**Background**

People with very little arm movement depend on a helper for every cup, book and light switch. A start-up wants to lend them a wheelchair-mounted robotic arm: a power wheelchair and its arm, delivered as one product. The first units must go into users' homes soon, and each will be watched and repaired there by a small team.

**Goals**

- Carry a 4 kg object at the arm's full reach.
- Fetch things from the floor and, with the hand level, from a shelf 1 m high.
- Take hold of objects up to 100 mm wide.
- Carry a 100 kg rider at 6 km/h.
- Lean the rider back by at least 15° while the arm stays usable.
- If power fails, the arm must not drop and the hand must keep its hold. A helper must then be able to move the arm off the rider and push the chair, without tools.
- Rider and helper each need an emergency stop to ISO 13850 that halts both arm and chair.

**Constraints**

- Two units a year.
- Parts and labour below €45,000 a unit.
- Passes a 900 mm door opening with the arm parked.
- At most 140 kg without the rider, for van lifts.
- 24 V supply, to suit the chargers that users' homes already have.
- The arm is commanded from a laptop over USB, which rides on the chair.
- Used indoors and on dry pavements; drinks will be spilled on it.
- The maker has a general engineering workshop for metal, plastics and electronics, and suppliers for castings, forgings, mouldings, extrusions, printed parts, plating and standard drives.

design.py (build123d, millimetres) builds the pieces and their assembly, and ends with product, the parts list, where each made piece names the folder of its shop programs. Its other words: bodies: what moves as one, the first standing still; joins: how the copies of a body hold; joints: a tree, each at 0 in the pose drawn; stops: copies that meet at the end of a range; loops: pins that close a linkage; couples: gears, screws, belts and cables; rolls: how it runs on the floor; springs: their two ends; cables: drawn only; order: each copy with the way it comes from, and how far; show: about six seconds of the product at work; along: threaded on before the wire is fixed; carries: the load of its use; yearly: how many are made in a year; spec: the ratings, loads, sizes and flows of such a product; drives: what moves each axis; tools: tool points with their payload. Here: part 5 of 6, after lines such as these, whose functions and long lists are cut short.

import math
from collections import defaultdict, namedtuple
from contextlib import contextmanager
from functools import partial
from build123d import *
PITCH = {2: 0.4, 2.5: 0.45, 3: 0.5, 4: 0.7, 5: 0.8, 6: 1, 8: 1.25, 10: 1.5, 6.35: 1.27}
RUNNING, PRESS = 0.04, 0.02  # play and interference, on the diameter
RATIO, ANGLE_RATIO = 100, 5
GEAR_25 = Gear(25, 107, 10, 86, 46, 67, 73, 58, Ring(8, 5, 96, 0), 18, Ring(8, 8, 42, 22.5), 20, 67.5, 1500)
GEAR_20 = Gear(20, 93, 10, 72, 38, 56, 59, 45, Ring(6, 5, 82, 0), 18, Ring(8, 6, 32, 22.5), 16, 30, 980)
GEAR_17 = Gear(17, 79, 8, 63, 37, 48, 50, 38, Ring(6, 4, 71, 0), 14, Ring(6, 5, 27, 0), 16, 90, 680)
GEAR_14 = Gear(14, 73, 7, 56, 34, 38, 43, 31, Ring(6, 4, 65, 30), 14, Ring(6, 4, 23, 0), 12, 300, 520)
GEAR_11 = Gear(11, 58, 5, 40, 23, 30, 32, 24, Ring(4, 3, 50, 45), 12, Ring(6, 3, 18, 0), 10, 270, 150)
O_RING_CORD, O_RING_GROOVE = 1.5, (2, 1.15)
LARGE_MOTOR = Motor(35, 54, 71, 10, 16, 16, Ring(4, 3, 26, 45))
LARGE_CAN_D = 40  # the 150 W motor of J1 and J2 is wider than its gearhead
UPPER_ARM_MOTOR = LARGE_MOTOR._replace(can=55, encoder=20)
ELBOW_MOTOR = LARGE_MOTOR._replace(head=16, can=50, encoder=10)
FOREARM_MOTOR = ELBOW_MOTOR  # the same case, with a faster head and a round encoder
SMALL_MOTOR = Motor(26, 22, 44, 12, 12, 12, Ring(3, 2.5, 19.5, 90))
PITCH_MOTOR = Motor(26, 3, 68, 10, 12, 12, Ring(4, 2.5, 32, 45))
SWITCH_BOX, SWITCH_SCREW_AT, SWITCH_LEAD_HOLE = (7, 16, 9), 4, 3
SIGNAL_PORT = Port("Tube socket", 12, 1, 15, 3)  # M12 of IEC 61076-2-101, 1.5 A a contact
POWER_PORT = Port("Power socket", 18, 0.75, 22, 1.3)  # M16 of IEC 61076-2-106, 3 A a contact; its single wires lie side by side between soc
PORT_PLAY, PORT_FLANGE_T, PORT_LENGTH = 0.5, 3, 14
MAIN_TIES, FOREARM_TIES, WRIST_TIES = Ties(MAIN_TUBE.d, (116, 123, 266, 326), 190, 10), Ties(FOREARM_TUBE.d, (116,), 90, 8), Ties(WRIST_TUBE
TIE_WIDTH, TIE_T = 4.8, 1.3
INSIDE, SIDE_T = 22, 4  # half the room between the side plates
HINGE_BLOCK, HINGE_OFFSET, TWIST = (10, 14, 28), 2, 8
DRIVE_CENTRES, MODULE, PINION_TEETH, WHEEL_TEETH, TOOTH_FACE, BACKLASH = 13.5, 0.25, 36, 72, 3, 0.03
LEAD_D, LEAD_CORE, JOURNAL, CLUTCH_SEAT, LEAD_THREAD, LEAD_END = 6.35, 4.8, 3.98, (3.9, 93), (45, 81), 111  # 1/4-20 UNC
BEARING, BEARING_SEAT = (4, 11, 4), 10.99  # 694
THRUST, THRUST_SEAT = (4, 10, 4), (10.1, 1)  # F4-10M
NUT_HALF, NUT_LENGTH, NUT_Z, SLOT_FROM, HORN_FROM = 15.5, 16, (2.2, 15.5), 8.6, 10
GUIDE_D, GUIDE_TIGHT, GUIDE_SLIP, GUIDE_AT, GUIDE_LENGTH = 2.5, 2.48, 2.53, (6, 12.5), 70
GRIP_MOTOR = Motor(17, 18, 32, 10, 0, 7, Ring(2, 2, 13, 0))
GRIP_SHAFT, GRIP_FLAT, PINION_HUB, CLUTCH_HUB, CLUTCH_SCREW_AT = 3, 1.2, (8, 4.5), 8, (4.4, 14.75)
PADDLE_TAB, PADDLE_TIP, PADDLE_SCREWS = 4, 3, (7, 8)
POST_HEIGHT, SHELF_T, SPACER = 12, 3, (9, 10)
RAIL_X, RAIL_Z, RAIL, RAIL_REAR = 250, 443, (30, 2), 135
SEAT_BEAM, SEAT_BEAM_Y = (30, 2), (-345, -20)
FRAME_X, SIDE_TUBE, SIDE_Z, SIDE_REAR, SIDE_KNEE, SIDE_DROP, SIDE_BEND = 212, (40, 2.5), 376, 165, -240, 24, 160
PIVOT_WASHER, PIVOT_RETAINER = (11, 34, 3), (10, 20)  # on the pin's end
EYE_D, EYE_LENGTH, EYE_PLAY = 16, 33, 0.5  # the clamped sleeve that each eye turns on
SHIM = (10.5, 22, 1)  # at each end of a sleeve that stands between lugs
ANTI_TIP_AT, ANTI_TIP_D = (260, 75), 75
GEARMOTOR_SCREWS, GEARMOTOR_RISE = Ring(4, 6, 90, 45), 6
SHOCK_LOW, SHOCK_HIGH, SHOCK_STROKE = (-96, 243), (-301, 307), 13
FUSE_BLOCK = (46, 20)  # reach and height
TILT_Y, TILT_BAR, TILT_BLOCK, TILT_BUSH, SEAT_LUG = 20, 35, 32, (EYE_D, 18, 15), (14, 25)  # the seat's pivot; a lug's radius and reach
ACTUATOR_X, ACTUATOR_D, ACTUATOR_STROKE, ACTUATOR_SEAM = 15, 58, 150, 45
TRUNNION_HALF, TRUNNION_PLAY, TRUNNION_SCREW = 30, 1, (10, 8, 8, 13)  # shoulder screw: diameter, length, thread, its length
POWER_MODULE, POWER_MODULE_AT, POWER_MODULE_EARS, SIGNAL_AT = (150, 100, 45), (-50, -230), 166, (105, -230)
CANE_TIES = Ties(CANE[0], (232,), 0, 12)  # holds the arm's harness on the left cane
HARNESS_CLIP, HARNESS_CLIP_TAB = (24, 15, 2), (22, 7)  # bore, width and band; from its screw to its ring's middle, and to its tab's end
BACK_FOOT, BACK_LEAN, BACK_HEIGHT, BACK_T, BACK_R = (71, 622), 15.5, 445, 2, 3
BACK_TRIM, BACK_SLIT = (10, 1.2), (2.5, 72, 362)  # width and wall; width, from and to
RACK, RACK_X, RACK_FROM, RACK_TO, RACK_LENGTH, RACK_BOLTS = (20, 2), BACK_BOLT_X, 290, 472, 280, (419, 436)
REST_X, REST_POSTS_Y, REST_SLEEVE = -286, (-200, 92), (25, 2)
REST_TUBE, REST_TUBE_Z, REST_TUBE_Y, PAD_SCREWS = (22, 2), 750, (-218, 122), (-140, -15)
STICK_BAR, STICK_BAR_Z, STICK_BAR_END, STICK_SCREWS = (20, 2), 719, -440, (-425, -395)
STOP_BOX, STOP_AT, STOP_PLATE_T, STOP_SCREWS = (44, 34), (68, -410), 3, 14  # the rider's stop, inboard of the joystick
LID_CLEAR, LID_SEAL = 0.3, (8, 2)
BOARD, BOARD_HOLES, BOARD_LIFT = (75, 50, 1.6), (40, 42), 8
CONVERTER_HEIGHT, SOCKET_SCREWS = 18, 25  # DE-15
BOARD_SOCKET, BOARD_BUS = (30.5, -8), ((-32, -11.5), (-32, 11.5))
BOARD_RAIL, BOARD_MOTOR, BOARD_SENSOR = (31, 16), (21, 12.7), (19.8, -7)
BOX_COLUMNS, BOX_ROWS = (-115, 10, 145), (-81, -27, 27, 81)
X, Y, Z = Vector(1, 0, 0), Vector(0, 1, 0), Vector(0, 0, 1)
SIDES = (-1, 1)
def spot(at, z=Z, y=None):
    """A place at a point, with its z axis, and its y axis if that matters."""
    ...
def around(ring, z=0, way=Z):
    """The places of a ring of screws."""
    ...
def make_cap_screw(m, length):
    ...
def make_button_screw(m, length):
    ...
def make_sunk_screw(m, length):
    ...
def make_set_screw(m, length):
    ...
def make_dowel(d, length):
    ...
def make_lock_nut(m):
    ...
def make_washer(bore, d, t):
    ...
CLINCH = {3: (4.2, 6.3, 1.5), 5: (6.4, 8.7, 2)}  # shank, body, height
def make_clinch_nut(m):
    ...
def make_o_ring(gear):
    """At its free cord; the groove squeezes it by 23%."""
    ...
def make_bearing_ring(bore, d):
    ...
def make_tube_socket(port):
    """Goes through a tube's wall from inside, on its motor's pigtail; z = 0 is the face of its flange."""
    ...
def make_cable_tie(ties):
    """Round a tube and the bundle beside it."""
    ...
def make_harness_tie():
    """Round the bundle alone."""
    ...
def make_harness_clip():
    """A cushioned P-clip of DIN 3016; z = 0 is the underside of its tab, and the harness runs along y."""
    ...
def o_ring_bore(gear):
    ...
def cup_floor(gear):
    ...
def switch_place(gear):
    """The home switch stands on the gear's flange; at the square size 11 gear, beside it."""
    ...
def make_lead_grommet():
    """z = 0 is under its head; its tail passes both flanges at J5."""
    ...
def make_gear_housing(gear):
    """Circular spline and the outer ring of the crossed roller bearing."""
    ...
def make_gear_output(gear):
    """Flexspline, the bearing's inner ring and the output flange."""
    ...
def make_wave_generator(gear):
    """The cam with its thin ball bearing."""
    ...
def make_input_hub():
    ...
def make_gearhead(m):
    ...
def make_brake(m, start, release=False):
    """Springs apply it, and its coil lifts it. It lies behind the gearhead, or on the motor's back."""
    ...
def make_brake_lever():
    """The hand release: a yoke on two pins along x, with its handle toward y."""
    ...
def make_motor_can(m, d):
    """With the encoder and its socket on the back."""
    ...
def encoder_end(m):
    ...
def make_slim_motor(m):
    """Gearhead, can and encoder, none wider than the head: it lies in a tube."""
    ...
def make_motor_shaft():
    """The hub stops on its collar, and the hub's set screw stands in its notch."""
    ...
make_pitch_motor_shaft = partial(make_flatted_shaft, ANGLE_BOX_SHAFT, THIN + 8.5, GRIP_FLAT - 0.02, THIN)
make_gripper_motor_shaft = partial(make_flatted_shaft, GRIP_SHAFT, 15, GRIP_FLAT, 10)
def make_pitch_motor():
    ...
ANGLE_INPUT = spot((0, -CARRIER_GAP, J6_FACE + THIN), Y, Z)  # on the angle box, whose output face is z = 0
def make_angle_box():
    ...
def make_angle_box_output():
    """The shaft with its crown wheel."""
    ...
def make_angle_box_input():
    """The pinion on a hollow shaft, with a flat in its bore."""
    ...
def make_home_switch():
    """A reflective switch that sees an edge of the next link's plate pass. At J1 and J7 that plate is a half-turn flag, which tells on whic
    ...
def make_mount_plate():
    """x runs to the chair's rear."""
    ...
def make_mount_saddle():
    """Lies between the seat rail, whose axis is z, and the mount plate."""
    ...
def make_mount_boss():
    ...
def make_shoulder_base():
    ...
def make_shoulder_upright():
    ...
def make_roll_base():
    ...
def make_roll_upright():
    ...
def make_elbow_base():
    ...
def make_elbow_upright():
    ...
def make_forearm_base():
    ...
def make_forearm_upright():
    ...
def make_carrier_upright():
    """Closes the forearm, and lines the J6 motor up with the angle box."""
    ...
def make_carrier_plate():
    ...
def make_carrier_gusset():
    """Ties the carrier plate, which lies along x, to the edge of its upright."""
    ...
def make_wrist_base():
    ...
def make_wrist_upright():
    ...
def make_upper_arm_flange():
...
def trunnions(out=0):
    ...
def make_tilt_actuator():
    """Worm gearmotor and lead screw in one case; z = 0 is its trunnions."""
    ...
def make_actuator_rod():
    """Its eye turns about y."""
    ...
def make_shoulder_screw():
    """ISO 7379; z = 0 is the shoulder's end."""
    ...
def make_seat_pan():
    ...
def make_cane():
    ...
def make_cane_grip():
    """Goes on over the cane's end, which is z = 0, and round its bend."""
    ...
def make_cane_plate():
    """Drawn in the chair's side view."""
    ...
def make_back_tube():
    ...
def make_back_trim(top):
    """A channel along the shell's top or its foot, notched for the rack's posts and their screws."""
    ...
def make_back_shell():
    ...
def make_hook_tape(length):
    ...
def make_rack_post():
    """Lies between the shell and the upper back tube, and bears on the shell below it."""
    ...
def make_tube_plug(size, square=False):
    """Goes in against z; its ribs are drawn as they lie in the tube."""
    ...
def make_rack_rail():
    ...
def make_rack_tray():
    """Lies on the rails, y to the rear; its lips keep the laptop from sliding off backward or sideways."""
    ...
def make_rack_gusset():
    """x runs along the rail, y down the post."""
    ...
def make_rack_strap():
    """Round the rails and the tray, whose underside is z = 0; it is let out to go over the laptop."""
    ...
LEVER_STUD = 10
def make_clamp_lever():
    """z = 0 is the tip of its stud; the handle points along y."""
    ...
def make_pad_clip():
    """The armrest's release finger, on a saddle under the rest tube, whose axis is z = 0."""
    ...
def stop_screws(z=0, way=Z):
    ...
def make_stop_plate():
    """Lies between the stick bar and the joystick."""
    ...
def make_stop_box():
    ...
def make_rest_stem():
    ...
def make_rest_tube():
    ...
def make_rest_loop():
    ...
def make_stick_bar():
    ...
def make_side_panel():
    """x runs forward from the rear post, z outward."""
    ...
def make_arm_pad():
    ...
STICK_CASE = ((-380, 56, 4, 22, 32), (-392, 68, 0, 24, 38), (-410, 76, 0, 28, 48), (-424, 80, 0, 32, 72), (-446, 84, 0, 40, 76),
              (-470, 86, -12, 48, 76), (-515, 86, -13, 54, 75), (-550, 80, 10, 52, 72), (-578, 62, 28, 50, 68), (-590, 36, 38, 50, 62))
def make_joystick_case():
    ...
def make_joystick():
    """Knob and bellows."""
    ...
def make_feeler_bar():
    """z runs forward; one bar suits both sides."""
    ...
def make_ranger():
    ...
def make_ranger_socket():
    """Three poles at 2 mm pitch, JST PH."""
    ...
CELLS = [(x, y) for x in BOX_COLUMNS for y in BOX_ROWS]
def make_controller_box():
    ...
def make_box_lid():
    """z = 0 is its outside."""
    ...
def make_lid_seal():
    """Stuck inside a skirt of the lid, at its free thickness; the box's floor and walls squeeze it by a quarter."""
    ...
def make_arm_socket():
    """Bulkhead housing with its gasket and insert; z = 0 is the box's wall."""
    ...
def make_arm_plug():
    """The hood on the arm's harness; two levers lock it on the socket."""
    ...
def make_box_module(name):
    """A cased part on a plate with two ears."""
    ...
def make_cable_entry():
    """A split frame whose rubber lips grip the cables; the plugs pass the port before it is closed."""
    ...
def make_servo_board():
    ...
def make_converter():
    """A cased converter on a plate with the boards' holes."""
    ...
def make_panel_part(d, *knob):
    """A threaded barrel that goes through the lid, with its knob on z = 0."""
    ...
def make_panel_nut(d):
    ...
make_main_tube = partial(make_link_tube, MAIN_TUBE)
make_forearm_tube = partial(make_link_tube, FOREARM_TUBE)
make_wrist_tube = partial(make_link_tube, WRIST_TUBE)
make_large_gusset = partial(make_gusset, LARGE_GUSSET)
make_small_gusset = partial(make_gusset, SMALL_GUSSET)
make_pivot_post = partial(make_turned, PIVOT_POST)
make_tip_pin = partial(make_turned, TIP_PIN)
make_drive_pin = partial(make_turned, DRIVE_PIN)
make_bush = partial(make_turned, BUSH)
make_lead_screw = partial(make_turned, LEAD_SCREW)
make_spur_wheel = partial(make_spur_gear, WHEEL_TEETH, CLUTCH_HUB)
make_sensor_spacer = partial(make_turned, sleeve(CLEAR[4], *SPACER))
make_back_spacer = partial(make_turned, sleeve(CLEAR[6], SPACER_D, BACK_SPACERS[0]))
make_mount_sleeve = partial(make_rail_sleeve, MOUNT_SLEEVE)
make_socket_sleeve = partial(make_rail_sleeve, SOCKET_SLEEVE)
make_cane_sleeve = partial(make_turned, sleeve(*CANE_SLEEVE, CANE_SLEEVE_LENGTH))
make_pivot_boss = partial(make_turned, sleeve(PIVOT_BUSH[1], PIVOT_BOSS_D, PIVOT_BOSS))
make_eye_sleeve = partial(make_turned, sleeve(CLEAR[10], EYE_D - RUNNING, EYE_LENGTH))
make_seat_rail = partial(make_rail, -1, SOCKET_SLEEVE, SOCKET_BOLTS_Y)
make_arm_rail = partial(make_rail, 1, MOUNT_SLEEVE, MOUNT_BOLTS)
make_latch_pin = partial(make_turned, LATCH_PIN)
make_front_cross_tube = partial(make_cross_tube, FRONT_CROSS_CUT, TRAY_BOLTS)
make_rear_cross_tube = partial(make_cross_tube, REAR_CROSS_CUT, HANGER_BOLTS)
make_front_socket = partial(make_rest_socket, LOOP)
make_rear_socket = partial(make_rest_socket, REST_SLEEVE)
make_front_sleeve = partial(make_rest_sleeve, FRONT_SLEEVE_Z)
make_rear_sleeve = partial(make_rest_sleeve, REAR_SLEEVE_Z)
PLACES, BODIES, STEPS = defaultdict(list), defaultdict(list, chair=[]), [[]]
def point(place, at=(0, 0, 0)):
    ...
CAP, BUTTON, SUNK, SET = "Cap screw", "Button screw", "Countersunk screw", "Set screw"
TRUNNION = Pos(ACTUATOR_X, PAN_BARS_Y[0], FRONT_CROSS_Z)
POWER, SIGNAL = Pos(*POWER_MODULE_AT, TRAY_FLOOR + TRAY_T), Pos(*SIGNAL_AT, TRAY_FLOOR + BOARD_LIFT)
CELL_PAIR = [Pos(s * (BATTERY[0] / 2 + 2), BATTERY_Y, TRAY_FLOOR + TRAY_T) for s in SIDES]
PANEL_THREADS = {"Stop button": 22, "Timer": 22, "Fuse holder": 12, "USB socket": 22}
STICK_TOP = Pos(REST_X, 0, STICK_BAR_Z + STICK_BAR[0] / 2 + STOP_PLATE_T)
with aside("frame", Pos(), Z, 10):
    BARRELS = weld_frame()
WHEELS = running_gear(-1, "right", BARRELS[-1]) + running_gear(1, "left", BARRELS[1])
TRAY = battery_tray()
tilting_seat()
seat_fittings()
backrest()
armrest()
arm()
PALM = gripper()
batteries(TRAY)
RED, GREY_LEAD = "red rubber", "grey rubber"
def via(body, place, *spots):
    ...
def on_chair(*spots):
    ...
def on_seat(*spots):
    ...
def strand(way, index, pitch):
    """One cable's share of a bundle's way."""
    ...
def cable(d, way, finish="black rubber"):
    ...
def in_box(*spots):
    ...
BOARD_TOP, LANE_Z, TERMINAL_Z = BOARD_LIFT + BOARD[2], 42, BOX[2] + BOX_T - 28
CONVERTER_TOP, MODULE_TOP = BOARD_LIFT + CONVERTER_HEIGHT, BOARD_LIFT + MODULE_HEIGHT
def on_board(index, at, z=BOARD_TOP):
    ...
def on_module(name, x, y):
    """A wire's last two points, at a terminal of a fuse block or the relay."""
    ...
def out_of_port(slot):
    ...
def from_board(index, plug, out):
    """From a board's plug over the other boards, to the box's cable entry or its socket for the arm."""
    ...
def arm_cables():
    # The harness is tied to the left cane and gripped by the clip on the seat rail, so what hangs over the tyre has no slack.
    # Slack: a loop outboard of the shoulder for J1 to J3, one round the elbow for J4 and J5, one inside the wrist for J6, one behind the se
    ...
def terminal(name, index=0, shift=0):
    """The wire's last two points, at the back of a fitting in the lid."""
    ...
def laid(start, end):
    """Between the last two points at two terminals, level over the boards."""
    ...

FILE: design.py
def box_wiring():
    logic, serial = len(CELLS) - 1, len(CELLS) - 2
    cable(4, terminal("Fuse holder", 0, 2)[::-1] + in_box((-165, 0, 42)) + terminal("Timer", 0, -4), RED)
    cable(4, laid(terminal("Timer", 0, 4), on_module("Rail relay", -9, 9)), RED)
    cable(4, laid(on_module("Rail relay", -9, -9), on_module("Fuse block", 0, 60)), RED)
    cable(4, laid(terminal("Fuse holder", 1, 1), on_module("Fuse block", 0, -60)))
    cable(2, laid(on_module("Fuse block", 6, -60), on_module("Rail relay", 0, -12)))
    cable(4, laid(on_module("Rail relay", -12, 9), on_module("Control fuses", 0, 18)), RED)
    cable(2, laid(on_module("Control fuses", 10, -16), on_module("Rail relay", 9, 9)), RED)
    cable(2, laid(on_module("Control fuses", -10, -16), terminal("Stop button", 0, 1)), RED)
    cable(2, laid(terminal("Stop button", 0, 4), on_module("Rail relay", 0, 12)), GREY_LEAD)
    cable(2, on_module("Rail relay", 9, -9)[::-1] + in_box(on_board(serial, (-26, 8), 40), on_board(serial, (-26, 8), CONVERTER_TOP)), RED)
    for start, lane, shift, finish in ((on_module("Control fuses", 0, -16), ((104, -20, 50),), 6, RED), (terminal("Fuse holder", 1, 2), ((-95, -52, 46), (60, 34, 48)), -6, "black rubber")):
        cable(2.5, start[::-1] + in_box(*lane, on_board(logic, (-20, shift), 42), on_board(logic, (0, shift), CONVERTER_TOP)), finish)
    cable(2.5, in_box(on_board(logic, (20, 0), CONVERTER_TOP), on_board(logic, (20, -25), 44), on_board(serial, (20, 0), CONVERTER_TOP)), RED)
    cable(4, terminal("USB socket")[::-1] + in_box(on_board(serial, (0, 10), CONVERTER_TOP)))
    chain = (3, 2, 1, 0, 4, 5, 6, 7, 9, 8)
    for index in chain:
        start = on_module("Fuse block", -10 if index < len(BOX_ROWS) else 10, CELLS[index][1] / 2 + 5 * (index // len(BOX_ROWS)))
        cable(4, laid(start, in_box(on_board(index, BOARD_RAIL, LANE_Z - 2), on_board(index, BOARD_RAIL))), RED)
    start = on_board(serial, (-20, 0), CONVERTER_TOP)
    for index in reversed(chain):
        end = on_board(index, BOARD_BUS[0])
        cable(1, in_box(start, (*start[:2], LANE_Z - 4), (*end[:2], LANE_Z - 4), end), GREY_LEAD)
        start = on_board(index, BOARD_BUS[1])


def chair_cables():
    def post(battery, pole):
        reach = FUSE_BLOCK[0] if (battery, pole) == (1, 1) else 11
        return via("chair", CELL_PAIR[battery] * post_tops()[pole > 0], (0, -reach - 24, 14), (0, -reach, 7))

    def plug_in(place, height, x, y):
        return via("chair", place, (x, y, height + 30), (x, y, height))

    def power(x, y=0):
        return plug_in(POWER, POWER_MODULE[2], x, y)

    # What goes from the box to the chair passes close to the seat's pivot, where the tilt asks least slack.
    down_the_back = on_seat((256, 140, 660), (250, 156, 612), (212, 138, 540), (172, 92, 470), (160, 62, 424))
    ways = [strand(down_the_back, i, 4.2) for i in range(9)]
    cable(8, post(0, -1)[::-1] + on_chair((0, -140, 342)) + post(1, -1))
    for battery, finish in ((0, "black rubber"), (1, RED)):
        x = 220 * battery - 110
        cable(8, post(battery, 1)[::-1] + on_chair((x, -20, 336), (x, -120, 336), (x - 10, -170, 270)) + power(30 * battery - 15, 35), finish)
        cable(4, terminal("Fuse holder", 1 - battery, -2)[::-1] + out_of_port(battery) + ways[battery] + on_chair((130, 36, 384), (150 * battery - 50, 0 if battery else 30, 366)) + post(battery, 1), finish)
    forward = on_chair((152, 30, 380), (150, -60, 360), (150, -150, 330))
    for i, (s, hand) in enumerate(zip(SIDES, ("right", "left"))):
        motor = PLACES["Wheel motor"][i]
        over_lip = [(s * 205, -285, 245), (s * 165, -265, 250)]
        cable(8, via(f"{hand} swing arm", motor, (0, 300, 33), (0, 322, 33)) + on_chair(*over_lip) + power(s * 55, -25))
        cable(3, via(f"{hand} swing arm", motor, (0, 300, 45), (0, 326, 45)) + on_chair(*((x, y - 8, z + 8) for x, y, z in over_lip)) + plug_in(SIGNAL, CONVERTER_HEIGHT, 12 * s, -10))
        for d, plug_at, x in ((4, BOARD_SOCKET, 12), (2, BOARD_MOTOR, 20)):
            cable(d, from_board(8 + i, plug_at, out_of_port(2 + i)) + ways[2 + i] + strand(forward, 1 + i, 4.2) + plug_in(SIGNAL, CONVERTER_HEIGHT, x * s, 10))
        for j, ranger in enumerate(PLACES["Infrared ranger"][2 * i:2 * i + 2]):
            x, slot = s * (212 - 4 * j), 4 + 2 * i + j
            beam = on_seat(*((140 + 4 * slot, y, z) for y, z in ((20, 396), (-20, 390), (-70, 404))))
            rail = on_seat((s * 150, -150 - 4 * j, 420), (x, -215, 424), (x, -300, 440), (x, -355, 438), (x, -410, 426), (x, -480, 440), (x, -570, 438))
            cable(2.5, from_board(2 * i + j, BOARD_SENSOR, out_of_port(slot)) + ways[slot] + beam + rail + via("seat", ranger, (0, -26, -20), (0, -24, 2), (0, -8, 4)))
    cable(3, terminal("Stop button", 0, -4)[::-1] + in_box((-100, -10, 46)) + out_of_port(8) + ways[8] + forward + power(45, 35), GREY_LEAD)
    cable(3, plug_in(SIGNAL, CONVERTER_HEIGHT, -22, 0)[::-1] + power(65, 20))
    cable(5, via("actuator", TRUNNION, (-7, 129, 83), (-7, 155, 75)) + power(20, -25))
    under_rest = ((-308, -290, 741), (-312, -173, 709), (-314, -57, 688), (-314, 23, 712), (-312, 90, 680))
    cable(6, on_seat((REST_X, STICK_CASE[0][0], 752), (-292, -345, 750), *under_rest, (-308, 118, 540), (-297, 215, 490), (-286, 220, 440))
          + on_chair((-240, 190, 412), (-160, 150, 412), (-160, 40, 385), (-155, -140, 335)) + power(-55, 25))
    stop_lead = via("seat", STICK_TOP, *((STOP_AT[0], STOP_AT[1] + STOP_BOX[0] / 2 + step, 14) for step in (0, 24))) + on_seat((-268, -330, 742), *((x, y, z - 5) for x, y, z in under_rest))
    across_back = on_seat((-296, 132, 640), (-236, 146, 596), (0, 118, 585), (226, 132, 594), (266, 128, 640))
    cable(4, stop_lead + across_back + out_of_port(9)[::-1] + in_box((-95, -20, 48), (0, 0, 48)) + on_module("Rail relay", 9, 0))


arm_cables()
box_wiring()
chair_cables()


# ================================================================ the pieces' materials, and what is bought

ALUMINIUM, SHEET, STEEL, STRUCTURAL, STAINLESS = "aluminium 6061-T6", "aluminium 5052-H32", "mild steel S235", "structural steel S355", "stainless steel 303"
CARBON, ALLOY = "steel C45", "alloy steel 42CrMo4"
BARE, PURPLE, BLACK, GREY = "aluminium", "#4a2385 paint", "#1e1f21 paint", "#3c4045 paint"
PIECES = {}


def made(material, finish, *names):
    PIECES.update({name: {"folder": name.lower().replace(" ", "_"), "material": material, "finish": finish} for name in names})


def bought(name, sold_as, finish=None, grams=None, threads=(), **more):
    given = {"finish": finish, "grams": grams, "threads": list(threads), **more}
    PIECES[name] = {"bought": sold_as, **{key: value for key, value in given.items() if value}}


def threads(places, m, depth, male=False, pitch=None):
    return [{"male": male, "d": m, "pitch": pitch or PITCH[m], "from": point(p), "to": point(p, (0, 0, -depth))} for p in places]


made(ALUMINIUM, BARE, "Mount plate", "Mount saddle", "Shoulder base", "Shoulder upright", "Roll base", "Roll upright", "Upper arm flange", "Main tube",
     "Elbow base", "Elbow upright", "Forearm base", "Forearm upright", "Forearm flange", "Forearm tube", "Carrier upright", "Carrier plate", "Carrier gusset",
     "Wrist base", "Wrist upright", "Wrist tube", "Wrist flange", "Large gusset", "Small gusset", "Tool adapter", "Gripper base", "Gear wall",
     "Side plate", "Inner link", "Outer link", "Finger block", "Sensor shelf", "Sensor spacer", "Feeler bar", "Rack post", "Rack rail", "Rack gusset",
     "Back spacer", "Battery stop")
made(ALUMINIUM, "#7d8280 aluminium", "Paddle")
made(ALUMINIUM, "#222325 aluminium", "Front socket", "Rear socket", "Latch block")
made("free-cutting steel 11SMnPb30", "steel", "Input hub", "Eye sleeve")
made(SHEET, BARE, "Rack tray")
made("rubber NBR", "#7d8280 rubber", "Paddle pad")
made(ALLOY, "blackened steel", "Drive pin", "Stub sleeve")  # from bar that is sold hardened and tempered
made(CARBON, "blackened steel", "Pivot pin")
made(STAINLESS, "stainless steel", "Pivot post", "Tip pin", "Lead screw", "Latch pin")
made("PTFE", "white plastic", "Bush")
made("acetal (POM)", "black plastic", "Pull nut")
made("PA12", "white plastic", "Camera hood")
made("PA12", "#2b302f plastic", "Side panel")
made(STEEL, PURPLE, "Side tube", "Down tube", "Caster barrel", "Rear cross tube", "Shock lug", "Seat rail", "Arm rail", "Mount sleeve",
     "Socket sleeve", "Cane sleeve", "Pivot boss", "Hanger receiver")
made(STEEL, BLACK, "Front cross tube", "Seat strut", "Seat beam", "Mount boss")
made(STRUCTURAL, BLACK, "Swing arm")
made(STEEL, BLACK, "Battery tray", "Cane", "Cane plate", "Back tube",
     "Front sleeve", "Rear sleeve", "Rest loop", "Stick bar", "Frame gusset", "Strut cap", "Trunnion lug", "Tilt block", "Seat lug", "Pan bar", "Stop plate")
made(STEEL, "chrome", "Rest tube", "Rest stem")
made(SHEET, GREY, "Seat pan", "Back shell")
made(SHEET, BLACK, "Controller box", "Box lid")
made("FR4", "green plastic", "Servo board")
PIECES["Lead screw"]["threads"] = threads([Pos(0, 0, LEAD_THREAD[1])], LEAD_D, LEAD_THREAD[1] - LEAD_THREAD[0], True)
PIECES["Pull nut"]["threads"] = threads([spot((0, NUT_LENGTH / 2, SCREW_Z), Y)], LEAD_D, NUT_LENGTH)

SCREWS = {CAP: "ISO4762", BUTTON: "ISO7380", SUNK: "ISO10642", SET: "ISO4026"}
STANDARDS = {"Lock nut": "ISO10511", "Washer": "ISO7089", "Dowel": "ISO2338", "Clinch nut": "CLINCH", "Standoff": "STANDOFF"}
for piece in PLACES:
    kind, _, size = piece.rpartition(" ")
    if kind in SCREWS:
        bought(piece, f"{SCREWS[kind]} {size}", "blackened steel")
    elif kind in ("Round plug", "Square plug"):
        bought(piece, f"ribbed tube insert, {kind.split()[0].lower()}, {size}", "black plastic", material="PE")
    elif kind in STANDARDS:
        bought(piece, f"{STANDARDS[kind]} {size}")

GEAR_SHARES = {25: (0.65, 0.27, 0.08), 20: (0.7, 0.21, 0.09), 17: (0.68, 0.24, 0.08), 14: (0.78, 0.16, 0.06), 11: (0.7, 0.22, 0.08)}  # of its mass
for gear in (GEAR_25, GEAR_20, GEAR_17, GEAR_14, GEAR_11):
    reducer = f"strain wave reducer size {gear.size}, ratio {RATIO}, with Oldham-coupled wave generator, crossed roller output bearing and lip seal"
    switch = [] if gear is GEAR_11 else threads([switch_place(gear) * Pos(0, SWITCH_SCREW_AT, 0)], 3, gear.thick - 2)
    bought(f"Gear housing {gear.size}", reducer, "#7a6250 steel" if gear.size > 14 else "steel", round(GEAR_SHARES[gear.size][0] * gear.grams), switch, material="steel")
    bought(f"Gear output {gear.size}", reducer, "steel", round(GEAR_SHARES[gear.size][1] * gear.grams), threads(around(gear.bolts, gear.length), gear.bolts.m, gear.length - cup_floor(gear) - 0.8), material="steel")
    bought(f"Wave generator {gear.size}", reducer, "steel", round(GEAR_SHARES[gear.size][2] * gear.grams), material="steel")
    bought(f"O-ring {gear.size}", f"ORING {o_ring_bore(gear)}x{O_RING_CORD}")

LARGE = "geared DC motor 24 V 6 A 150 W, 900 rpm, 1.4 N m continuous at its planetary head, with incremental encoder and spring-applied brake of 0.3 N m on the armature, which takes a hand release lever"
MEDIUM = "geared DC motor 24 V 2.1 A, 900 rpm, 0.431 N m, stall 2.147 N m at 10.5 A, with incremental encoder and spring-applied brake of 0.3 N m on the armature, which takes a hand release lever"
SLOW = "geared DC motor 24 V 2.1 A, 700 rpm, 0.55 N m, stall 2.74 N m at 10.5 A, with incremental encoder and spring-applied brake of 0.3 N m on the armature, which takes a hand release lever"
FAST = "geared DC motor 24 V 2.1 A, 1400 rpm, 0.277 N m, stall 1.38 N m at 10.5 A, with incremental encoder and spring-applied brake of 0.3 N m on the armature"
SMALL = "geared DC motor 24 V 0.95 A, 1400 rpm, 0.102 N m, stall 0.297 N m at 2.8 A, with incremental encoder and spring-applied brake of 0.06 N m on the armature"
PLAIN = "DC motor 24 V 2.5 A, 7800 rpm, 0.07 N m, with incremental encoder and spring-applied brake of 0.06 N m"
ANGLE = f"right-angle gearbox, ratio {ANGLE_RATIO}, with Oldham-coupled input"
CORELESS = "coreless DC motor 17 mm, 24 V 0.19 A, 8000 rpm, planetary head 14:1, 512-count encoder"
WORM = "wheelchair drive motor 24 V 350 W with worm gear, parking brake, freewheel lever with detent, and encoder"
bought("Large gearhead", LARGE, "steel", 210, threads(around(LARGE_MOTOR.screws), 3, 8), material="steel")
bought("Large motor", LARGE, "black paint", 500, material="steel")
bought("Large motor shaft", LARGE, "steel", 10, material="steel")
bought("Upper arm gearhead", SLOW, "steel", 210, threads(around(UPPER_ARM_MOTOR.screws), 3, 8), material="steel")
bought("Upper arm motor", SLOW, "black paint", 285, material="steel")
bought("Upper arm motor shaft", SLOW, "steel", 10, material="steel")
bought("Elbow gearhead", f"short {MEDIUM}", "steel", 100, threads(around(LARGE_MOTOR.screws), 3, 8), material="steel")
bought("Elbow motor", f"short {MEDIUM}", "zinc steel", 395, material="steel")
bought("Elbow motor shaft", f"short {MEDIUM}", "steel", 10, material="steel")
bought("Forearm gearmotor", FAST, "black paint", 495, threads(around(FOREARM_MOTOR.screws), 3, 8), material="steel")
bought("Forearm motor shaft", FAST, "steel", 10, material="steel")
bought("Small gearmotor", SMALL, "black paint", 306, threads(around(SMALL_MOTOR.screws), 2.5, 8), material="steel")
bought("Small motor shaft", SMALL, "steel", 10, material="steel")
bought("Pitch motor", PLAIN, "black paint", 214, material="steel")
bought("Pitch motor shaft", PLAIN, "steel", material="steel")
bought("Large brake", LARGE, "steel", 80, material="steel")
bought("Upper arm brake", SLOW, "steel", 80, material="steel")
bought("Elbow brake", f"short {MEDIUM}", "steel", 80, material="steel")
bought("Large brake lever", LARGE, "blackened steel", material="steel")
bought("Elbow brake lever", f"short {MEDIUM}", "blackened steel", material="steel")
bought("Forearm brake", FAST, "steel", 80, material="steel")
bought("Small brake", SMALL, "steel", 30, material="steel")
bought("Pitch brake", PLAIN, "steel", 30, material="steel")
bought("Angle box", ANGLE, BARE, 100, threads(around(SMALL_MOTOR.screws), 2.5, 8) + threads([ANGLE_INPUT * s for s in around(PITCH_MOTOR.screws, 0, -Z)], 2.5, 7), material="aluminium")
bought("Angle box output", ANGLE, "steel", 24, material="steel")
bought("Angle box input", ANGLE, "steel", 5, material="steel")
bought("Home switch", "reflective optical switch 5 V, its range set from 10 to 35 mm", "black plastic", 2, material="PC")
bought("Lead grommet", "sleeved grommet for a 2 mm lead in a 3 mm hole", "black rubber", material="rubber")
bought("Gripper motor", CORELESS, "#1f3f8f paint", 58, threads(around(GRIP_MOTOR.screws), 2, 8), material="steel")
bought("Gripper motor shaft", CORELESS, "steel", material="steel")
bought("Pinion", f"spur gear, module {MODULE}, {PINION_TEETH} teeth, with hub", BARE, None, threads(pinion_screw(PINION_HUB[0] / 2), 2, 2.5), material="aluminium")
bought("Spur wheel", f"spur gear, module {MODULE}, {WHEEL_TEETH} teeth", BARE, material="aluminium")
bought("Slip clutch", "adjustable slip clutch 0 to 0.35 N m with clamping collar", "steel", 16, threads([clutch_screw() * Pos(0, 0, -2.9)], 2, 5.5), material="steel")
for ring in ("outer", "inner"):
    bought(f"Bearing {ring} ring", "ball bearing 694 ZZ, 4 x 11 x 4", "steel", material="steel")
for ring in ("housing", "shaft"):
    bought(f"Thrust {ring} washer", "thrust ball bearing F4-10M, 4 x 10 x 4", "steel", material="steel")
bought("Guide pin", f"ISO2338 {GUIDE_D}x{GUIDE_LENGTH}")
SPRING_HINGE = "self-centring spring hinge with cross-drilled 5 mm shank"
bought("Hinge pin", SPRING_HINGE, "steel", 4, material="steel")
bought("Hinge leaf", SPRING_HINGE, BARE, 10, threads([spot((-HINGE_BLOCK[0] / 2, s * PADDLE_SCREWS[1], 1 + PADDLE_SCREWS[0]), -X) for s in SIDES], 3, HINGE_BLOCK[0]), material="aluminium")
bought("Sensor post", "hexagon spacer M4x12, male and female", "steel", 4, threads([Pos()], 4, SIDE_T, True) + threads([Pos(0, 0, POST_HEIGHT)], 4, 8), material="steel")
LASER = "laser range finder 11 to 30 V 3 W, analogue output"
bought("Range finder", LASER, "#1c86d1 plastic", 140, material="ABS")
bought("Range finder front", LASER, "black plastic", 55, material="ABS")
bought("Range finder window", LASER, "#8c1710 plastic", 7, material="acrylic")
bought("Range finder cap", LASER, "black plastic", material="PA6")
bought("Camera", "USB board camera 5 V 0.5 W", "#18241c plastic", 25, material="FR4")
bought("Camera plug", "USB board camera 5 V 0.5 W", "#b4b4b0 plastic", 6, material="PVC")
bought("Wine glass", "wine glass 80 x 207", "clear", 140, material="glass", prop=True)
for name, length in (("Main", 300), ("Forearm", 250), ("Wrist", 200), ("Cane", 200), ("Harness", 120)):
    bought(f"{name} cable tie", f"cable tie {TIE_WIDTH} x {length}", "black plastic", material="PA6")
for port, sold_as, grams in ((SIGNAL_PORT, "M12 panel socket, 12 poles of 1.5 A", 9), (POWER_PORT, "M16 panel socket, 12 poles of 3 A on single wires of 0.25 mm2", 22)):
    bought(port.name, f"keyed {sold_as}, for rear mounting, with pigtail", "nickel", grams, threads([Pos(0, 0, PORT_LENGTH)], port.m, PORT_LENGTH, True, port.pitch), material="brass")
bought(f"Panel nut M{POWER_PORT.m}", f"panel nut M{POWER_PORT.m}x{POWER_PORT.pitch}", "nickel", 7, threads([Pos(0, 0, 4)], POWER_PORT.m, 4, False, POWER_PORT.pitch), material="brass")

bought("Wheel motor", WORM, "#2a2b2d paint", 5400, threads(around(GEARMOTOR_SCREWS, 0, -Z), 6, 14), material="aluminium")
bought("Wheel axle", WORM, "steel", 400, threads([Pos(0, 0, HUB_OUTER - 1)], 8, 22), material="steel")
bought("Freewheel lever", WORM, "black paint", material="steel")
bought("Wheel rim", "wheelchair drive wheel 3.00-8, foam filled", "#4d585c paint", 1300, material="aluminium")
bought("Tyre", "wheelchair drive wheel 3.00-8, foam filled", "#a8a69a rubber", 2200, material="rubber")
bought("Wide washer M8", "heavy washer DIN 6340 8.4 x 23 x 4", "zinc steel", 11, material="steel")
bought("Wide washer M10", "heavy washer DIN 6340 10.5 x 28 x 4", "zinc steel", 16, material="steel")
bought("Shim washer M10", "hardened shim washer 10.5 x 22 x 1, picked from a set of 0.5 to 1.5", "steel", 2, material="steel")
bought("Pivot washer", "large washer DIN 440 11 x 34 x 3", "zinc steel", 19, material="steel")
bought("Pivot bush", "PTFE-lined flanged bush 25 x 28 x 16.5", "steel", 20, material="steel")
bought("Tilt bush", "PTFE-lined plain bush 16 x 18 x 15", "steel", 6, material="steel")
bought("Anti-tip wheel", f"anti-tip wheel {ANTI_TIP_D} x 26 with plain bore {EYE_D}", "black plastic", 110, material="PA6")
CASTER = "wheelchair swivel caster 160 x 48 with bearing cartridge"
bought("Caster cartridge", CASTER, "black plastic", 300, material="aluminium")
bought("Caster fork", CASTER, "#303234 paint", 900, material="aluminium")
bought("Caster wheel", CASTER, "#8d9296 plastic", 600, material="PA6")
SHOCK = f"coil-over suspension strut {SHOCK_LENGTH:.0f} mm, {SHOCK_STROKE} mm stroke, spring {COIL_RATE} N/mm and {COIL_FREE} mm free"
bought("Shock damper", SHOCK, "zinc steel", 260, material="steel")
bought("Shock rod", SHOCK, "zinc steel", 190, material="steel")
bought("Shock coil", SHOCK, "#d2281e paint", 350, material="spring steel")
bought("Battery", "sealed lead-acid battery 12 V 50 Ah, group 22NF", "black plastic", 16500, threads(post_tops(), 6, 12), material="ABS")
bought("Battery terminal", "insulated copper ring terminal M6", "black plastic", 15, material="copper")
bought("Battery fuse", "terminal fuse block M6 with an 80 A and a 40 A fuse", "red plastic", 60, material="copper")
bought("Battery strap", "webbing strap 25 mm with cam buckle", "black plastic", 70, material="webbing", flexible=True)
bought("Laptop strap", "webbing strap 25 mm x 1 m with cam buckle", "black plastic", 50, material="webbing", flexible=True)
ACTUATOR = f"linear actuator 24 V 5 A, 1500 N, {ACTUATOR_STROKE} mm stroke, self-locking, with limit switches and trunnion mount"
bought("Tilt actuator", ACTUATOR, "#26282a plastic", 1800, threads(trunnions(), TRUNNION_SCREW[2], TRUNNION_SCREW[3] + 2), material="aluminium")
bought("Actuator rod", ACTUATOR, "#26282a paint", 400, material="steel")
bought("Shoulder screw", "shoulder screw 10 x 8 with M8 thread", "blackened steel", 20, threads([Pos()], *TRUNNION_SCREW[2:], True), material="steel")
bought("Clamp lever", f"flat clamping lever with M6 x {LEVER_STUD} stud", "black plastic", 25, threads([Pos(0, 0, LEVER_STUD)], 6, LEVER_STUD, True), material="steel")
bought("Pad clip", f"armrest release finger for {REST_TUBE[0]} mm tube", "black plastic", 35, material="PA6")
for edge in ("Top", "Foot"):
    bought(f"{edge} trim", f"edge trim {BACK_TRIM[0]} mm for {BACK_T} mm sheet", "#222325 rubber", 20, material="rubber")
bought("Infrared ranger", "infrared distance sensor 5 V", "#303234 plastic", 4, material="ABS")
bought("Ranger socket", "infrared distance sensor 5 V", "white plastic", material="PA6")
bought("Cane grip", "foam handle grip 25 x 190", "#2c2c2e rubber", 35, material="foam")
bought("Short hook tape", "self-adhesive hook tape 50 x 135", "#101010 plastic", 4, material="PA6")
bought("Long hook tape", "self-adhesive hook tape 50 x 230", "#101010 plastic", 7, material="PA6")
bought("Dished washer M5", "mudguard washer 5.3 x 30 x 2", "chrome", 10, material="steel")
bought("Arm pad", "wheelchair arm pad 280 x 60", "#2a2e30 plastic", 260, threads([spot((0, y, 0), -Z) for y in PAD_SCREWS], 5, 12), material="PP")
STICK = "wheelchair joystick module 24 V with on-off switch"
bought("Joystick case", STICK, "#3a4143 plastic", 520, threads([spot((0, y, 0), -Z) for y in STICK_SCREWS], 5, 12), material="ABS")
bought("Joystick", STICK, "black rubber", 40, material="rubber")
bought("Harness clip", f"cushioned P-clip DIN 3016, {HARNESS_CLIP[0]} x {HARNESS_CLIP[1]}", "black paint", 12, material="steel")
bought("Cable entry", "split cable entry frame with strain relief grommets", "black plastic", 40, material="PA6")
RIDER_STOP = "emergency stop button in a box, latching, two normally closed contacts"
bought("Stop box", RIDER_STOP, "black plastic", 50, threads(stop_screws(0, -Z), 4, 10), material="PC")
bought("Stop head", RIDER_STOP, "red plastic", 15, material="PA6")
HARNESS = "industrial connector size 16B, 107 poles of 10 A, keyed, with locking levers and cable gland"
bought("Arm socket", HARNESS, "#3c4045 paint", 190, material="aluminium")
bought("Arm plug", HARNESS, "#3c4045 paint", 260, material="aluminium")
bought("Lid seal", f"self-adhesive EPDM foam tape {LID_SEAL[0]} x {LID_SEAL[1]}", "black rubber", 2, material="foam")
bought("Fuse block", "blade fuse block with minus bus, ten ways: 10 A for boards 1 and 2, 5 A for board 3, 4 A for boards 4 to 6, 2 A for the others", "black plastic", 140, material="PA6")
bought("Control fuses", "blade fuse block, three ways: 2 A for the brake rail, 3 A for the logic converter, 1 A for the stop circuit", "black plastic", 50, material="PA6")
bought("Rail relay", "power relay with terminal base, coil 24 V, two normally open contacts of 40 A", "black plastic", 60, material="PA6")
bought("Serial converter", "USB hub with RS-485 converter 12 V", "grey plastic", 45, material="ABS")
bought("Signal converter", "PWM to analogue converter 12 V, two channels", "grey plastic", 45, material="ABS")
bought("Power module", "wheelchair motor controller 24 V 2 x 60 A with circuit breaker, inhibit input, brake and actuator outputs", "black paint", 900, material="aluminium")
bought("Logic converter", "DC-DC converter 24 V to 12 V 3 A", BARE, 70, material="aluminium")
for name, sold_as, finish in (("Stop button", "emergency stop button 22 mm, latching, two normally closed contacts", "red plastic"),
                              ("Timer", "run-down timer switch 22 mm, 24 V 30 A", "grey plastic"), ("Fuse holder", "panel fuse holder with 30 A time-lag fuse", "black plastic"),
                              ("USB socket", "panel USB socket 22 mm", "black plastic")):
    d = PANEL_THREADS[name]
    bought(name, sold_as, finish, 2 * d, threads([Pos()], d, 10, True, 1), material="PA6")
    bought(f"Panel nut M{d}", f"panel nut M{d}x1", "black plastic", 3, threads([Pos(0, 0, 4)], d, 4, False, 1), material="PA6")

def copies(piece, shape):
    return [place * shape for place in PLACES[piece]]


if __name__ == "__main__":
    assembly = Compound(children=[
        *copies("Side tube", make_side_tube()),  # Side tube
        *copies("Rear cross tube", make_rear_cross_tube()),  # Rear cross tube
        *copies("Down tube", make_down_tube()),  # Down tube
        *copies("Front cross tube", make_front_cross_tube()),  # Front cross tube
        *copies("Shock lug", make_shock_lug()),  # Shock lug
        *copies("Pivot boss", make_pivot_boss()),  # Pivot boss
        *copies("Caster barrel", make_caster_barrel()),  # Caster barrel
        *copies("Frame gusset", make_frame_gusset()),  # Frame gusset
        *copies("Seat strut", make_seat_strut()),  # Seat strut
        *copies("Strut cap", make_strut_cap()),  # Strut cap
        *copies("Trunnion lug", make_trunnion_lug()),  # Trunnion lug
        *copies("Tilt block", make_tilt_block()),  # Tilt block
        *copies("Pivot bush", make_pivot_bush()),  # Pivot bush
        *copies("Tilt bush", make_washer(TILT_BUSH[0], TILT_BUSH[1] + 2 * PRESS, TILT_BUSH[2])),  # Tilt bush
        *copies("Round plug 40x2.5", make_tube_plug(SIDE_TUBE)),  # Round plug 40x2.5
        *copies("Shock damper", make_shock_damper()),  # Shock damper
        *copies("Shock rod", make_shock_rod()),  # Shock rod
        *copies("Shock coil", make_shock_coil()),  # Shock coil
        *copies("Eye sleeve", make_eye_sleeve()),  # Eye sleeve
        *copies("Stub sleeve", make_stub_sleeve()),  # Stub sleeve
        *copies("Shim washer M10", make_washer(*SHIM)),  # Shim washer M10
        *copies("Cap screw M10x60", make_cap_screw(10, 60)),  # Cap screw M10x60
        *copies("Lock nut M10", make_lock_nut(10)),  # Lock nut M10
        *copies("Swing arm", make_swing_arm()),  # Swing arm
        *copies("Pivot pin", make_pivot_pin()),  # Pivot pin
        *copies("Countersunk screw M6x16", make_sunk_screw(6, 16)),  # Countersunk screw M6x16
        *copies("Pivot washer", make_washer(*PIVOT_WASHER)),  # Pivot washer
        *copies("Cap screw M10x20", make_cap_screw(10, 20)),  # Cap screw M10x20
        *copies("Anti-tip wheel", make_anti_tip_wheel()),  # Anti-tip wheel
        *copies("Wide washer M10", make_washer(10.5, 28, 4)),  # Wide washer M10
        *copies("Cap screw M10x70", make_cap_screw(10, 70)),  # Cap screw M10x70
        *copies("Wheel motor", make_wheel_motor()),  # Wheel motor
        *copies("Wheel axle", make_wheel_axle()),  # Wheel axle
        *copies("Freewheel lever", make_freewheel_lever()),  # Freewheel lever
        *copies("Cap screw M6x20", make_cap_screw(6, 20)),  # Cap screw M6x20
        *copies("Wheel rim", make_wheel_rim()),  # Wheel rim
        *copies("Tyre", make_tyre()),  # Tyre
        *copies("Wide washer M8", make_washer(8.4, 23, 4)),  # Wide washer M8
        *copies("Cap screw M8x20", make_cap_screw(8, 20)),  # Cap screw M8x20
        *copies("Caster cartridge", make_caster_cartridge()),  # Caster cartridge
        *copies("Caster fork", make_caster_fork()),  # Caster fork
        *copies("Caster wheel", make_caster_wheel()),  # Caster wheel
        *copies("Battery tray", make_battery_tray()),  # Battery tray
        *copies("Standoff M3x8", make_washer(3, CLINCH[3][0], BOARD_LIFT)),  # Standoff M3x8
        *copies("Signal converter", make_converter()),  # Signal converter
        *copies("Button screw M3x6", make_button_screw(3, 6)),  # Button screw M3x6
        *copies("Power module", make_power_module()),  # Power module
        *copies("Cap screw M5x14", make_cap_screw(5, 14)),  # Cap screw M5x14
        *copies("Lock nut M5", make_lock_nut(5)),  # Lock nut M5
        *copies("Battery stop", make_battery_stop()),  # Battery stop
        *copies("Cap screw M6x25", make_cap_screw(6, 25)),  # Cap screw M6x25
        *copies("Lock nut M6", make_lock_nut(6)),  # Lock nut M6
        *copies("Cap screw M6x40", make_cap_screw(6, 40)),  # Cap screw M6x40
        *copies("Tilt actuator", make_tilt_actuator()),  # Tilt actuator
        *copies("Actuator rod", make_actuator_rod()),  # Actuator rod
        *copies("Shoulder screw", make_shoulder_screw()),  # Shoulder screw
        *copies("Seat rail", make_seat_rail()),  # Seat rail
        *copies("Pan bar", make_pan_bar()),  # Pan bar
        *copies("Arm rail", make_arm_rail()),  # Arm rail
        *copies("Seat beam", make_seat_beam()),  # Seat beam
        *copies("Hanger receiver", make_hanger_receiver()),  # Hanger receiver
        *copies("Socket sleeve", make_socket_sleeve()),  # Socket sleeve
        *copies("Mount sleeve", make_mount_sleeve()),  # Mount sleeve
        *copies("Cane sleeve", make_cane_sleeve()),  # Cane sleeve
        *copies("Mount boss", make_mount_boss()),  # Mount boss
        *copies("Seat lug", make_seat_lug()),  # Seat lug
        *copies("Round plug 30x2", make_tube_plug(RAIL)),  # Round plug 30x2
        *copies("Square plug 30x2", make_tube_plug(SEAT_BEAM, square=True)),  # Square plug 30x2
        *copies("Seat pan", make_seat_pan()),  # Seat pan
        *copies("Button screw M5x40", make_button_screw(5, 40)),  # Button screw M5x40
        *copies("Harness clip", make_harness_clip()),  # Harness clip
        *copies("Button screw M5x45", make_button_screw(5, 45)),  # Button screw M5x45
        *copies("Latch block", make_latch_block()),  # Latch block
        *copies("Latch pin", make_latch_pin()),  # Latch pin
        *copies("Feeler bar", make_feeler_bar()),  # Feeler bar
        *copies("Button screw M5x50", make_button_screw(5, 50)),  # Button screw M5x50
        *copies("Infrared ranger", make_ranger()),  # Infrared ranger
        *copies("Ranger socket", make_ranger_socket()),  # Ranger socket
        *copies("Cane", make_cane()),  # Cane
        *copies("Back tube", make_back_tube()),  # Back tube
        *copies("Cane plate", make_cane_plate()),  # Cane plate
        *copies("Cap screw M6x12", make_cap_screw(6, 12)),  # Cap screw M6x12
        *copies("Cane grip", make_cane_grip()),  # Cane grip
        *copies("Back spacer", make_back_spacer()),  # Back spacer
        *copies("Rack tray", make_rack_tray()),  # Rack tray
        *copies("Rack rail", make_rack_rail()),  # Rack rail
        *copies("Rack post", make_rack_post()),  # Rack post
        *copies("Rack gusset", make_rack_gusset()),  # Rack gusset
        *copies("Square plug 20x2", make_tube_plug(RACK, square=True)),  # Square plug 20x2
        *copies("Laptop strap", make_rack_strap()),  # Laptop strap
        *copies("Back shell", make_back_shell()),  # Back shell
        *copies("Top trim", make_back_trim(top=True)),  # Top trim
        *copies("Foot trim", make_back_trim(top=False)),  # Foot trim
        *copies("Cap screw M6x35", make_cap_screw(6, 35)),  # Cap screw M6x35
        *copies("Cap screw M6x50", make_cap_screw(6, 50)),  # Cap screw M6x50
        *copies("Short hook tape", make_hook_tape(135)),  # Short hook tape
        *copies("Long hook tape", make_hook_tape(230)),  # Long hook tape
        *copies("Controller box", make_controller_box()),  # Controller box
        *copies("Clinch nut M5", make_clinch_nut(5)),  # Clinch nut M5
        *copies("Clinch nut M3", make_clinch_nut(3)),  # Clinch nut M3
        *copies("Cable entry", make_cable_entry()),  # Cable entry
        *copies("Button screw M5x20", make_button_screw(5, 20)),  # Button screw M5x20
        *copies("Arm socket", make_arm_socket()),  # Arm socket
        *copies("Arm plug", make_arm_plug()),  # Arm plug
        *copies("Button screw M4x12", make_button_screw(4, 12)),  # Button screw M4x12
        *copies("Lock nut M4", make_lock_nut(4)),  # Lock nut M4
        *copies("Servo board", make_servo_board()),  # Servo board
        *copies("Fuse block", make_box_module("Fuse block")),  # Fuse block
        *copies("Rail relay", make_box_module("Rail relay")),  # Rail relay
        *copies("Control fuses", make_box_module("Control fuses")),  # Control fuses
        *copies("Serial converter", make_converter()),  # Serial converter
        *copies("Logic converter", make_converter()),  # Logic converter
        *copies("Box lid", make_box_lid()),  # Box lid
        *copies("Lid seal", make_lid_seal()),  # Lid seal
        *copies("Stop button", make_panel_part(22, (15, 0), (15, 6), (9, 6), (9, 16), (20, 16), (20, 24), (12, 29), (0, 30))),  # Stop button
        *copies("Panel nut M22", make_panel_nut(22)),  # Panel nut M22
        *copies("Timer", make_panel_part(22, (22, 0), (22, 3), (12, 3), (10, 18), (0, 18))),  # Timer
        *copies("Fuse holder", make_panel_part(12, (8, 0), (8, 3), (6, 3), (6, 11), (0, 11))),  # Fuse holder
        *copies("Panel nut M12", make_panel_nut(12)),  # Panel nut M12
        *copies("USB socket", make_panel_part(22, (14, 0), (14, 3), (11, 3), (11, 8), (0, 8))),  # USB socket
        *copies("Dished washer M5", make_washer(5.3, 30, 2)),  # Dished washer M5
        *copies("Button screw M5x10", make_button_screw(5, 10)),  # Button screw M5x10
        *copies("Button screw M5x16", make_button_screw(5, 16)),  # Button screw M5x16
        *copies("Front socket", make_front_socket()),  # Front socket
        *copies("Cap screw M6x60", make_cap_screw(6, 60)),  # Cap screw M6x60
        *copies("Rear socket", make_rear_socket()),  # Rear socket
        *copies("Front sleeve", make_front_sleeve()),  # Front sleeve
        *copies("Rest loop", make_rest_loop()),  # Rest loop
        *copies("Round plug 25x2", make_tube_plug(REST_SLEEVE)),  # Round plug 25x2
        *copies("Rest tube", make_rest_tube()),  # Rest tube
        *copies("Rest stem", make_rest_stem()),  # Rest stem
        *copies("Stick bar", make_stick_bar()),  # Stick bar
        *copies("Round plug 22x2", make_tube_plug(REST_TUBE)),  # Round plug 22x2
        *copies("Rear sleeve", make_rear_sleeve()),  # Rear sleeve
        *copies("Side panel", make_side_panel()),  # Side panel
        *copies("Button screw M5x35", make_button_screw(5, 35)),  # Button screw M5x35
        *copies("Arm pad", make_arm_pad()),  # Arm pad
        *copies("Pad clip", make_pad_clip()),  # Pad clip
        *copies("Button screw M5x30", make_button_screw(5, 30)),  # Button screw M5x30
        *copies("Stop plate", make_stop_plate()),  # Stop plate
        *copies("Stop box", make_stop_box()),  # Stop box
        *copies("Stop head", make_turned(((0, 0), (13, 0), (13, 5), (8, 5), (8, 12), (16, 12), (16, 19), (10, 23), (0, 24)))),  # Stop head
        *copies("Button screw M4x10", make_button_screw(4, 10)),  # Button screw M4x10
        *copies("Joystick case", make_joystick_case()),  # Joystick case
        *copies("Joystick", make_joystick()),  # Joystick
        *copies("Clamp lever", make_clamp_lever()),  # Clamp lever
        *copies("Mount saddle", make_mount_saddle()),  # Mount saddle
        *copies("Mount plate", make_mount_plate()),  # Mount plate
        *copies("Large gearhead", make_gearhead(LARGE_MOTOR)),  # Large gearhead
        *copies("Large motor shaft", make_motor_shaft()),  # Large motor shaft
        *copies("Large motor", make_motor_can(LARGE_MOTOR, LARGE_CAN_D)),  # Large motor
        *copies("Large brake", make_brake(LARGE_MOTOR, LARGE_MOTOR.head, release=True)),  # Large brake
        *copies("Large brake lever", make_brake_lever()),  # Large brake lever
        *copies("Cap screw M3x10", make_cap_screw(3, 10)),  # Cap screw M3x10
        *copies("Input hub", make_input_hub()),  # Input hub
        *copies("Wave generator 25", make_wave_generator(GEAR_25)),  # Wave generator 25
        *copies("Set screw M4x6", make_set_screw(4, 6)),  # Set screw M4x6
        *copies("O-ring 25", make_o_ring(GEAR_25)),  # O-ring 25
        *copies("Gear housing 25", make_gear_housing(GEAR_25)),  # Gear housing 25
        *copies("Gear output 25", make_gear_output(GEAR_25)),  # Gear output 25
        *copies("Cap screw M5x18", make_cap_screw(5, 18)),  # Cap screw M5x18
        *copies("Home switch", make_home_switch()),  # Home switch
        *copies("Button screw M3x12", make_button_screw(3, 12)),  # Button screw M3x12
        *copies("Washer M8", make_washer(8.4, 16, 1.6)),  # Washer M8
        *copies("Cap screw M8x35", make_cap_screw(8, 35)),  # Cap screw M8x35
        *copies("Shoulder base", make_shoulder_base()),  # Shoulder base
        *copies("Dowel 3x10", make_dowel(3, 10)),  # Dowel 3x10
        *copies("Shoulder upright", make_shoulder_upright()),  # Shoulder upright
        *copies("Large gusset", make_large_gusset()),  # Large gusset
        *copies("Upper arm flange", make_upper_arm_flange()),  # Upper arm flange
        *copies("Upper arm gearhead", make_gearhead(UPPER_ARM_MOTOR)),  # Upper arm gearhead
        *copies("Upper arm motor shaft", make_motor_shaft()),  # Upper arm motor shaft
        *copies("Upper arm motor", make_motor_can(UPPER_ARM_MOTOR, UPPER_ARM_MOTOR.d)),  # Upper arm motor
        *copies("Upper arm brake", make_brake(UPPER_ARM_MOTOR, UPPER_ARM_MOTOR.head, release=True)),  # Upper arm brake
        *copies("Wave generator 20", make_wave_generator(GEAR_20)),  # Wave generator 20
        *copies("O-ring 20", make_o_ring(GEAR_20)),  # O-ring 20
        *copies("Gear housing 20", make_gear_housing(GEAR_20)),  # Gear housing 20
        *copies("Gear output 20", make_gear_output(GEAR_20)),  # Gear output 20
        *copies("Roll base", make_roll_base()),  # Roll base
        *copies("Cap screw M6x16", make_cap_screw(6, 16)),  # Cap screw M6x16
        *copies("Roll upright", make_roll_upright()),  # Roll upright
        *copies("Cap screw M5x20", make_cap_screw(5, 20)),  # Cap screw M5x20
        *copies("Main tube", make_main_tube()),  # Main tube
        *copies("Power socket", make_tube_socket(POWER_PORT)),  # Power socket
        *copies("Panel nut M18", make_panel_nut(POWER_PORT.m)),  # Panel nut M18
        *copies("Tube socket", make_tube_socket(SIGNAL_PORT)),  # Tube socket
        *copies("Dowel 3x8", make_dowel(3, 8)),  # Dowel 3x8
        *copies("Button screw M4x8", make_button_screw(4, 8)),  # Button screw M4x8
        *copies("Elbow base", make_elbow_base()),  # Elbow base
        *copies("Elbow upright", make_elbow_upright()),  # Elbow upright
        *copies("Button screw M4x14", make_button_screw(4, 14)),  # Button screw M4x14
        *copies("Small gusset", make_small_gusset()),  # Small gusset
        *copies("Elbow gearhead", make_gearhead(ELBOW_MOTOR)),  # Elbow gearhead
        *copies("Elbow motor shaft", make_motor_shaft()),  # Elbow motor shaft
        *copies("Elbow motor", make_motor_can(ELBOW_MOTOR, ELBOW_MOTOR.d)),  # Elbow motor
        *copies("Elbow brake", make_brake(ELBOW_MOTOR, ELBOW_MOTOR.head, release=True)),  # Elbow brake
        *copies("Elbow brake lever", make_brake_lever()),  # Elbow brake lever
        *copies("Wave generator 17", make_wave_generator(GEAR_17)),  # Wave generator 17
        *copies("O-ring 17", make_o_ring(GEAR_17)),  # O-ring 17
        *copies("Gear housing 17", make_gear_housing(GEAR_17)),  # Gear housing 17
        *copies("Gear output 17", make_gear_output(GEAR_17)),  # Gear output 17
        *copies("Cap screw M4x14", make_cap_screw(4, 14)),  # Cap screw M4x14
        *copies("Forearm base", make_forearm_base()),  # Forearm base
        *copies("Forearm upright", make_forearm_upright()),  # Forearm upright
        *copies("Forearm flange", make_forearm_flange()),  # Forearm flange
        *copies("Forearm gearmotor", make_slim_motor(FOREARM_MOTOR)),  # Forearm gearmotor
        *copies("Forearm motor shaft", make_motor_shaft()),  # Forearm motor shaft
        *copies("Lead grommet", make_lead_grommet()),  # Lead grommet
        *copies("Forearm brake", make_brake(FOREARM_MOTOR, encoder_end(FOREARM_MOTOR))),  # Forearm brake
        *copies("Small gearmotor", make_slim_motor(SMALL_MOTOR)),  # Small gearmotor
        *copies("Small motor shaft", make_motor_shaft()),  # Small motor shaft
        *copies("Small brake", make_brake(SMALL_MOTOR, encoder_end(SMALL_MOTOR))),  # Small brake
        *copies("Cap screw M2.5x10", make_cap_screw(2.5, 10)),  # Cap screw M2.5x10
        *copies("Forearm tube", make_forearm_tube()),  # Forearm tube
        *copies("Carrier upright", make_carrier_upright()),  # Carrier upright
        *copies("Carrier plate", make_carrier_plate()),  # Carrier plate
        *copies("Countersunk screw M4x14", make_sunk_screw(4, 14)),  # Countersunk screw M4x14
        *copies("Carrier gusset", make_carrier_gusset()),  # Carrier gusset
        *copies("Countersunk screw M3x14", make_sunk_screw(3, 14)),  # Countersunk screw M3x14
        *copies("Angle box", make_angle_box()),  # Angle box
        *copies("Angle box output", make_angle_box_output()),  # Angle box output
        *copies("Angle box input", make_angle_box_input()),  # Angle box input
        *copies("Wave generator 14", make_wave_generator(GEAR_14)),  # Wave generator 14
        *copies("O-ring 14", make_o_ring(GEAR_14)),  # O-ring 14
        *copies("Gear housing 14", make_gear_housing(GEAR_14)),  # Gear housing 14
        *copies("Gear output 14", make_gear_output(GEAR_14)),  # Gear output 14
        *copies("Pitch motor", make_pitch_motor()),  # Pitch motor
        *copies("Pitch motor shaft", make_pitch_motor_shaft()),  # Pitch motor shaft
        *copies("Pitch brake", make_brake(PITCH_MOTOR, encoder_end(PITCH_MOTOR))),  # Pitch brake
        *copies("Cap screw M2.5x16", make_cap_screw(2.5, 16)),  # Cap screw M2.5x16
        *copies("Wrist base", make_wrist_base()),  # Wrist base
        *copies("Cap screw M4x12", make_cap_screw(4, 12)),  # Cap screw M4x12
        *copies("Wrist upright", make_wrist_upright()),  # Wrist upright
        *copies("Wrist tube", make_wrist_tube()),  # Wrist tube
        *copies("Wrist flange", make_wrist_flange()),  # Wrist flange
        *copies("Wave generator 11", make_wave_generator(GEAR_11)),  # Wave generator 11
        *copies("O-ring 11", make_o_ring(GEAR_11)),  # O-ring 11
        *copies("Gear housing 11", make_gear_housing(GEAR_11)),  # Gear housing 11
        *copies("Gear output 11", make_gear_output(GEAR_11)),  # Gear output 11
        *copies("Cap screw M3x12", make_cap_screw(3, 12)),  # Cap screw M3x12
        *copies("Main cable tie", make_cable_tie(MAIN_TIES)),  # Main cable tie
        *copies("Forearm cable tie", make_cable_tie(FOREARM_TIES)),  # Forearm cable tie
        *copies("Wrist cable tie", make_cable_tie(WRIST_TIES)),  # Wrist cable tie
        *copies("Cane cable tie", make_cable_tie(CANE_TIES)),  # Cane cable tie
        *copies("Harness cable tie", make_harness_tie()),  # Harness cable tie
        *copies("Tool adapter", make_tool_adapter()),  # Tool adapter
        *copies("Gripper base", make_gripper_base()),  # Gripper base
        *copies("Cap screw M3x14", make_cap_screw(3, 14)),  # Cap screw M3x14
        *copies("Bearing outer ring", make_bearing_ring(6.5, BEARING[1])),  # Bearing outer ring
        *copies("Bearing inner ring", make_bearing_ring(BEARING[0], 6.4)),  # Bearing inner ring
        *copies("Guide pin", make_dowel(GUIDE_D, GUIDE_LENGTH)),  # Guide pin
        *copies("Lead screw", make_lead_screw()),  # Lead screw
        *copies("Pull nut", make_pull_nut()),  # Pull nut
        *copies("Gear wall", make_gear_wall()),  # Gear wall
        *copies("Thrust housing washer", make_washer(THRUST[0] + 0.2, THRUST[1], THRUST[2] / 2)),  # Thrust housing washer
        *copies("Thrust shaft washer", make_washer(THRUST[0], THRUST[1] - 0.2, THRUST[2] / 2)),  # Thrust shaft washer
        *copies("Gripper motor", make_grip_motor()),  # Gripper motor
        *copies("Gripper motor shaft", make_gripper_motor_shaft()),  # Gripper motor shaft
        *copies("Cap screw M2x8", make_cap_screw(2, 8)),  # Cap screw M2x8
        *copies("Pinion", make_pinion()),  # Pinion
        *copies("Set screw M2x3", make_set_screw(2, 3)),  # Set screw M2x3
        *copies("Slip clutch", make_slip_clutch()),  # Slip clutch
        *copies("Spur wheel", make_spur_wheel()),  # Spur wheel
        *copies("Finger block", make_finger_block()),  # Finger block
        *copies("Bush", make_bush()),  # Bush
        *copies("Tip pin", make_tip_pin()),  # Tip pin
        *copies("Inner link", make_inner_link()),  # Inner link
        *copies("Pivot post", make_pivot_post()),  # Pivot post
        *copies("Drive pin", make_drive_pin()),  # Drive pin
        *copies("Lock nut M3", make_lock_nut(3)),  # Lock nut M3
        *copies("Outer link", make_outer_link()),  # Outer link
        *copies("Hinge pin", make_hinge_pin()),  # Hinge pin
        *copies("Hinge leaf", make_hinge_leaf()),  # Hinge leaf
        *copies("Dowel 2x16", make_dowel(2, 16)),  # Dowel 2x16
        *copies("Paddle", make_paddle()),  # Paddle
        *copies("Countersunk screw M3x10", make_sunk_screw(3, 10)),  # Countersunk screw M3x10
        *copies("Paddle pad", make_paddle_pad()),  # Paddle pad
        *copies("Side plate", make_side_plate()),  # Side plate
        *copies("Button screw M3x8", make_button_screw(3, 8)),  # Button screw M3x8
        *copies("Sensor post", make_sensor_post()),  # Sensor post
        *copies("Sensor shelf", make_sensor_shelf()),  # Sensor shelf
        *copies("Sensor spacer", make_sensor_spacer()),  # Sensor spacer
        *copies("Range finder", make_finder_housing()),  # Range finder
        *copies("Range finder front", make_finder_front()),  # Range finder front
        *copies("Range finder window", make_finder_window()),  # Range finder window
        *copies("Range finder cap", make_turned(FINDER_CAP)),  # Range finder cap
        *copies("Cap screw M4x70", make_cap_screw(4, 70)),  # Cap screw M4x70
        *copies("Camera", make_camera()),  # Camera
        *copies("Camera plug", make_camera_plug()),  # Camera plug
        *copies("Button screw M3x10", make_button_screw(3, 10)),  # Button screw M3x10
        *copies("Camera hood", make_camera_hood()),  # Camera hood
        *copies("Wine glass", make_wine_glass()),  # Wine glass
        *copies("Battery", make_battery()),  # Battery
        *copies("Battery terminal", make_battery_terminal()),  # Battery terminal
        *copies("Battery fuse", make_battery_terminal(*FUSE_BLOCK)),  # Battery fuse
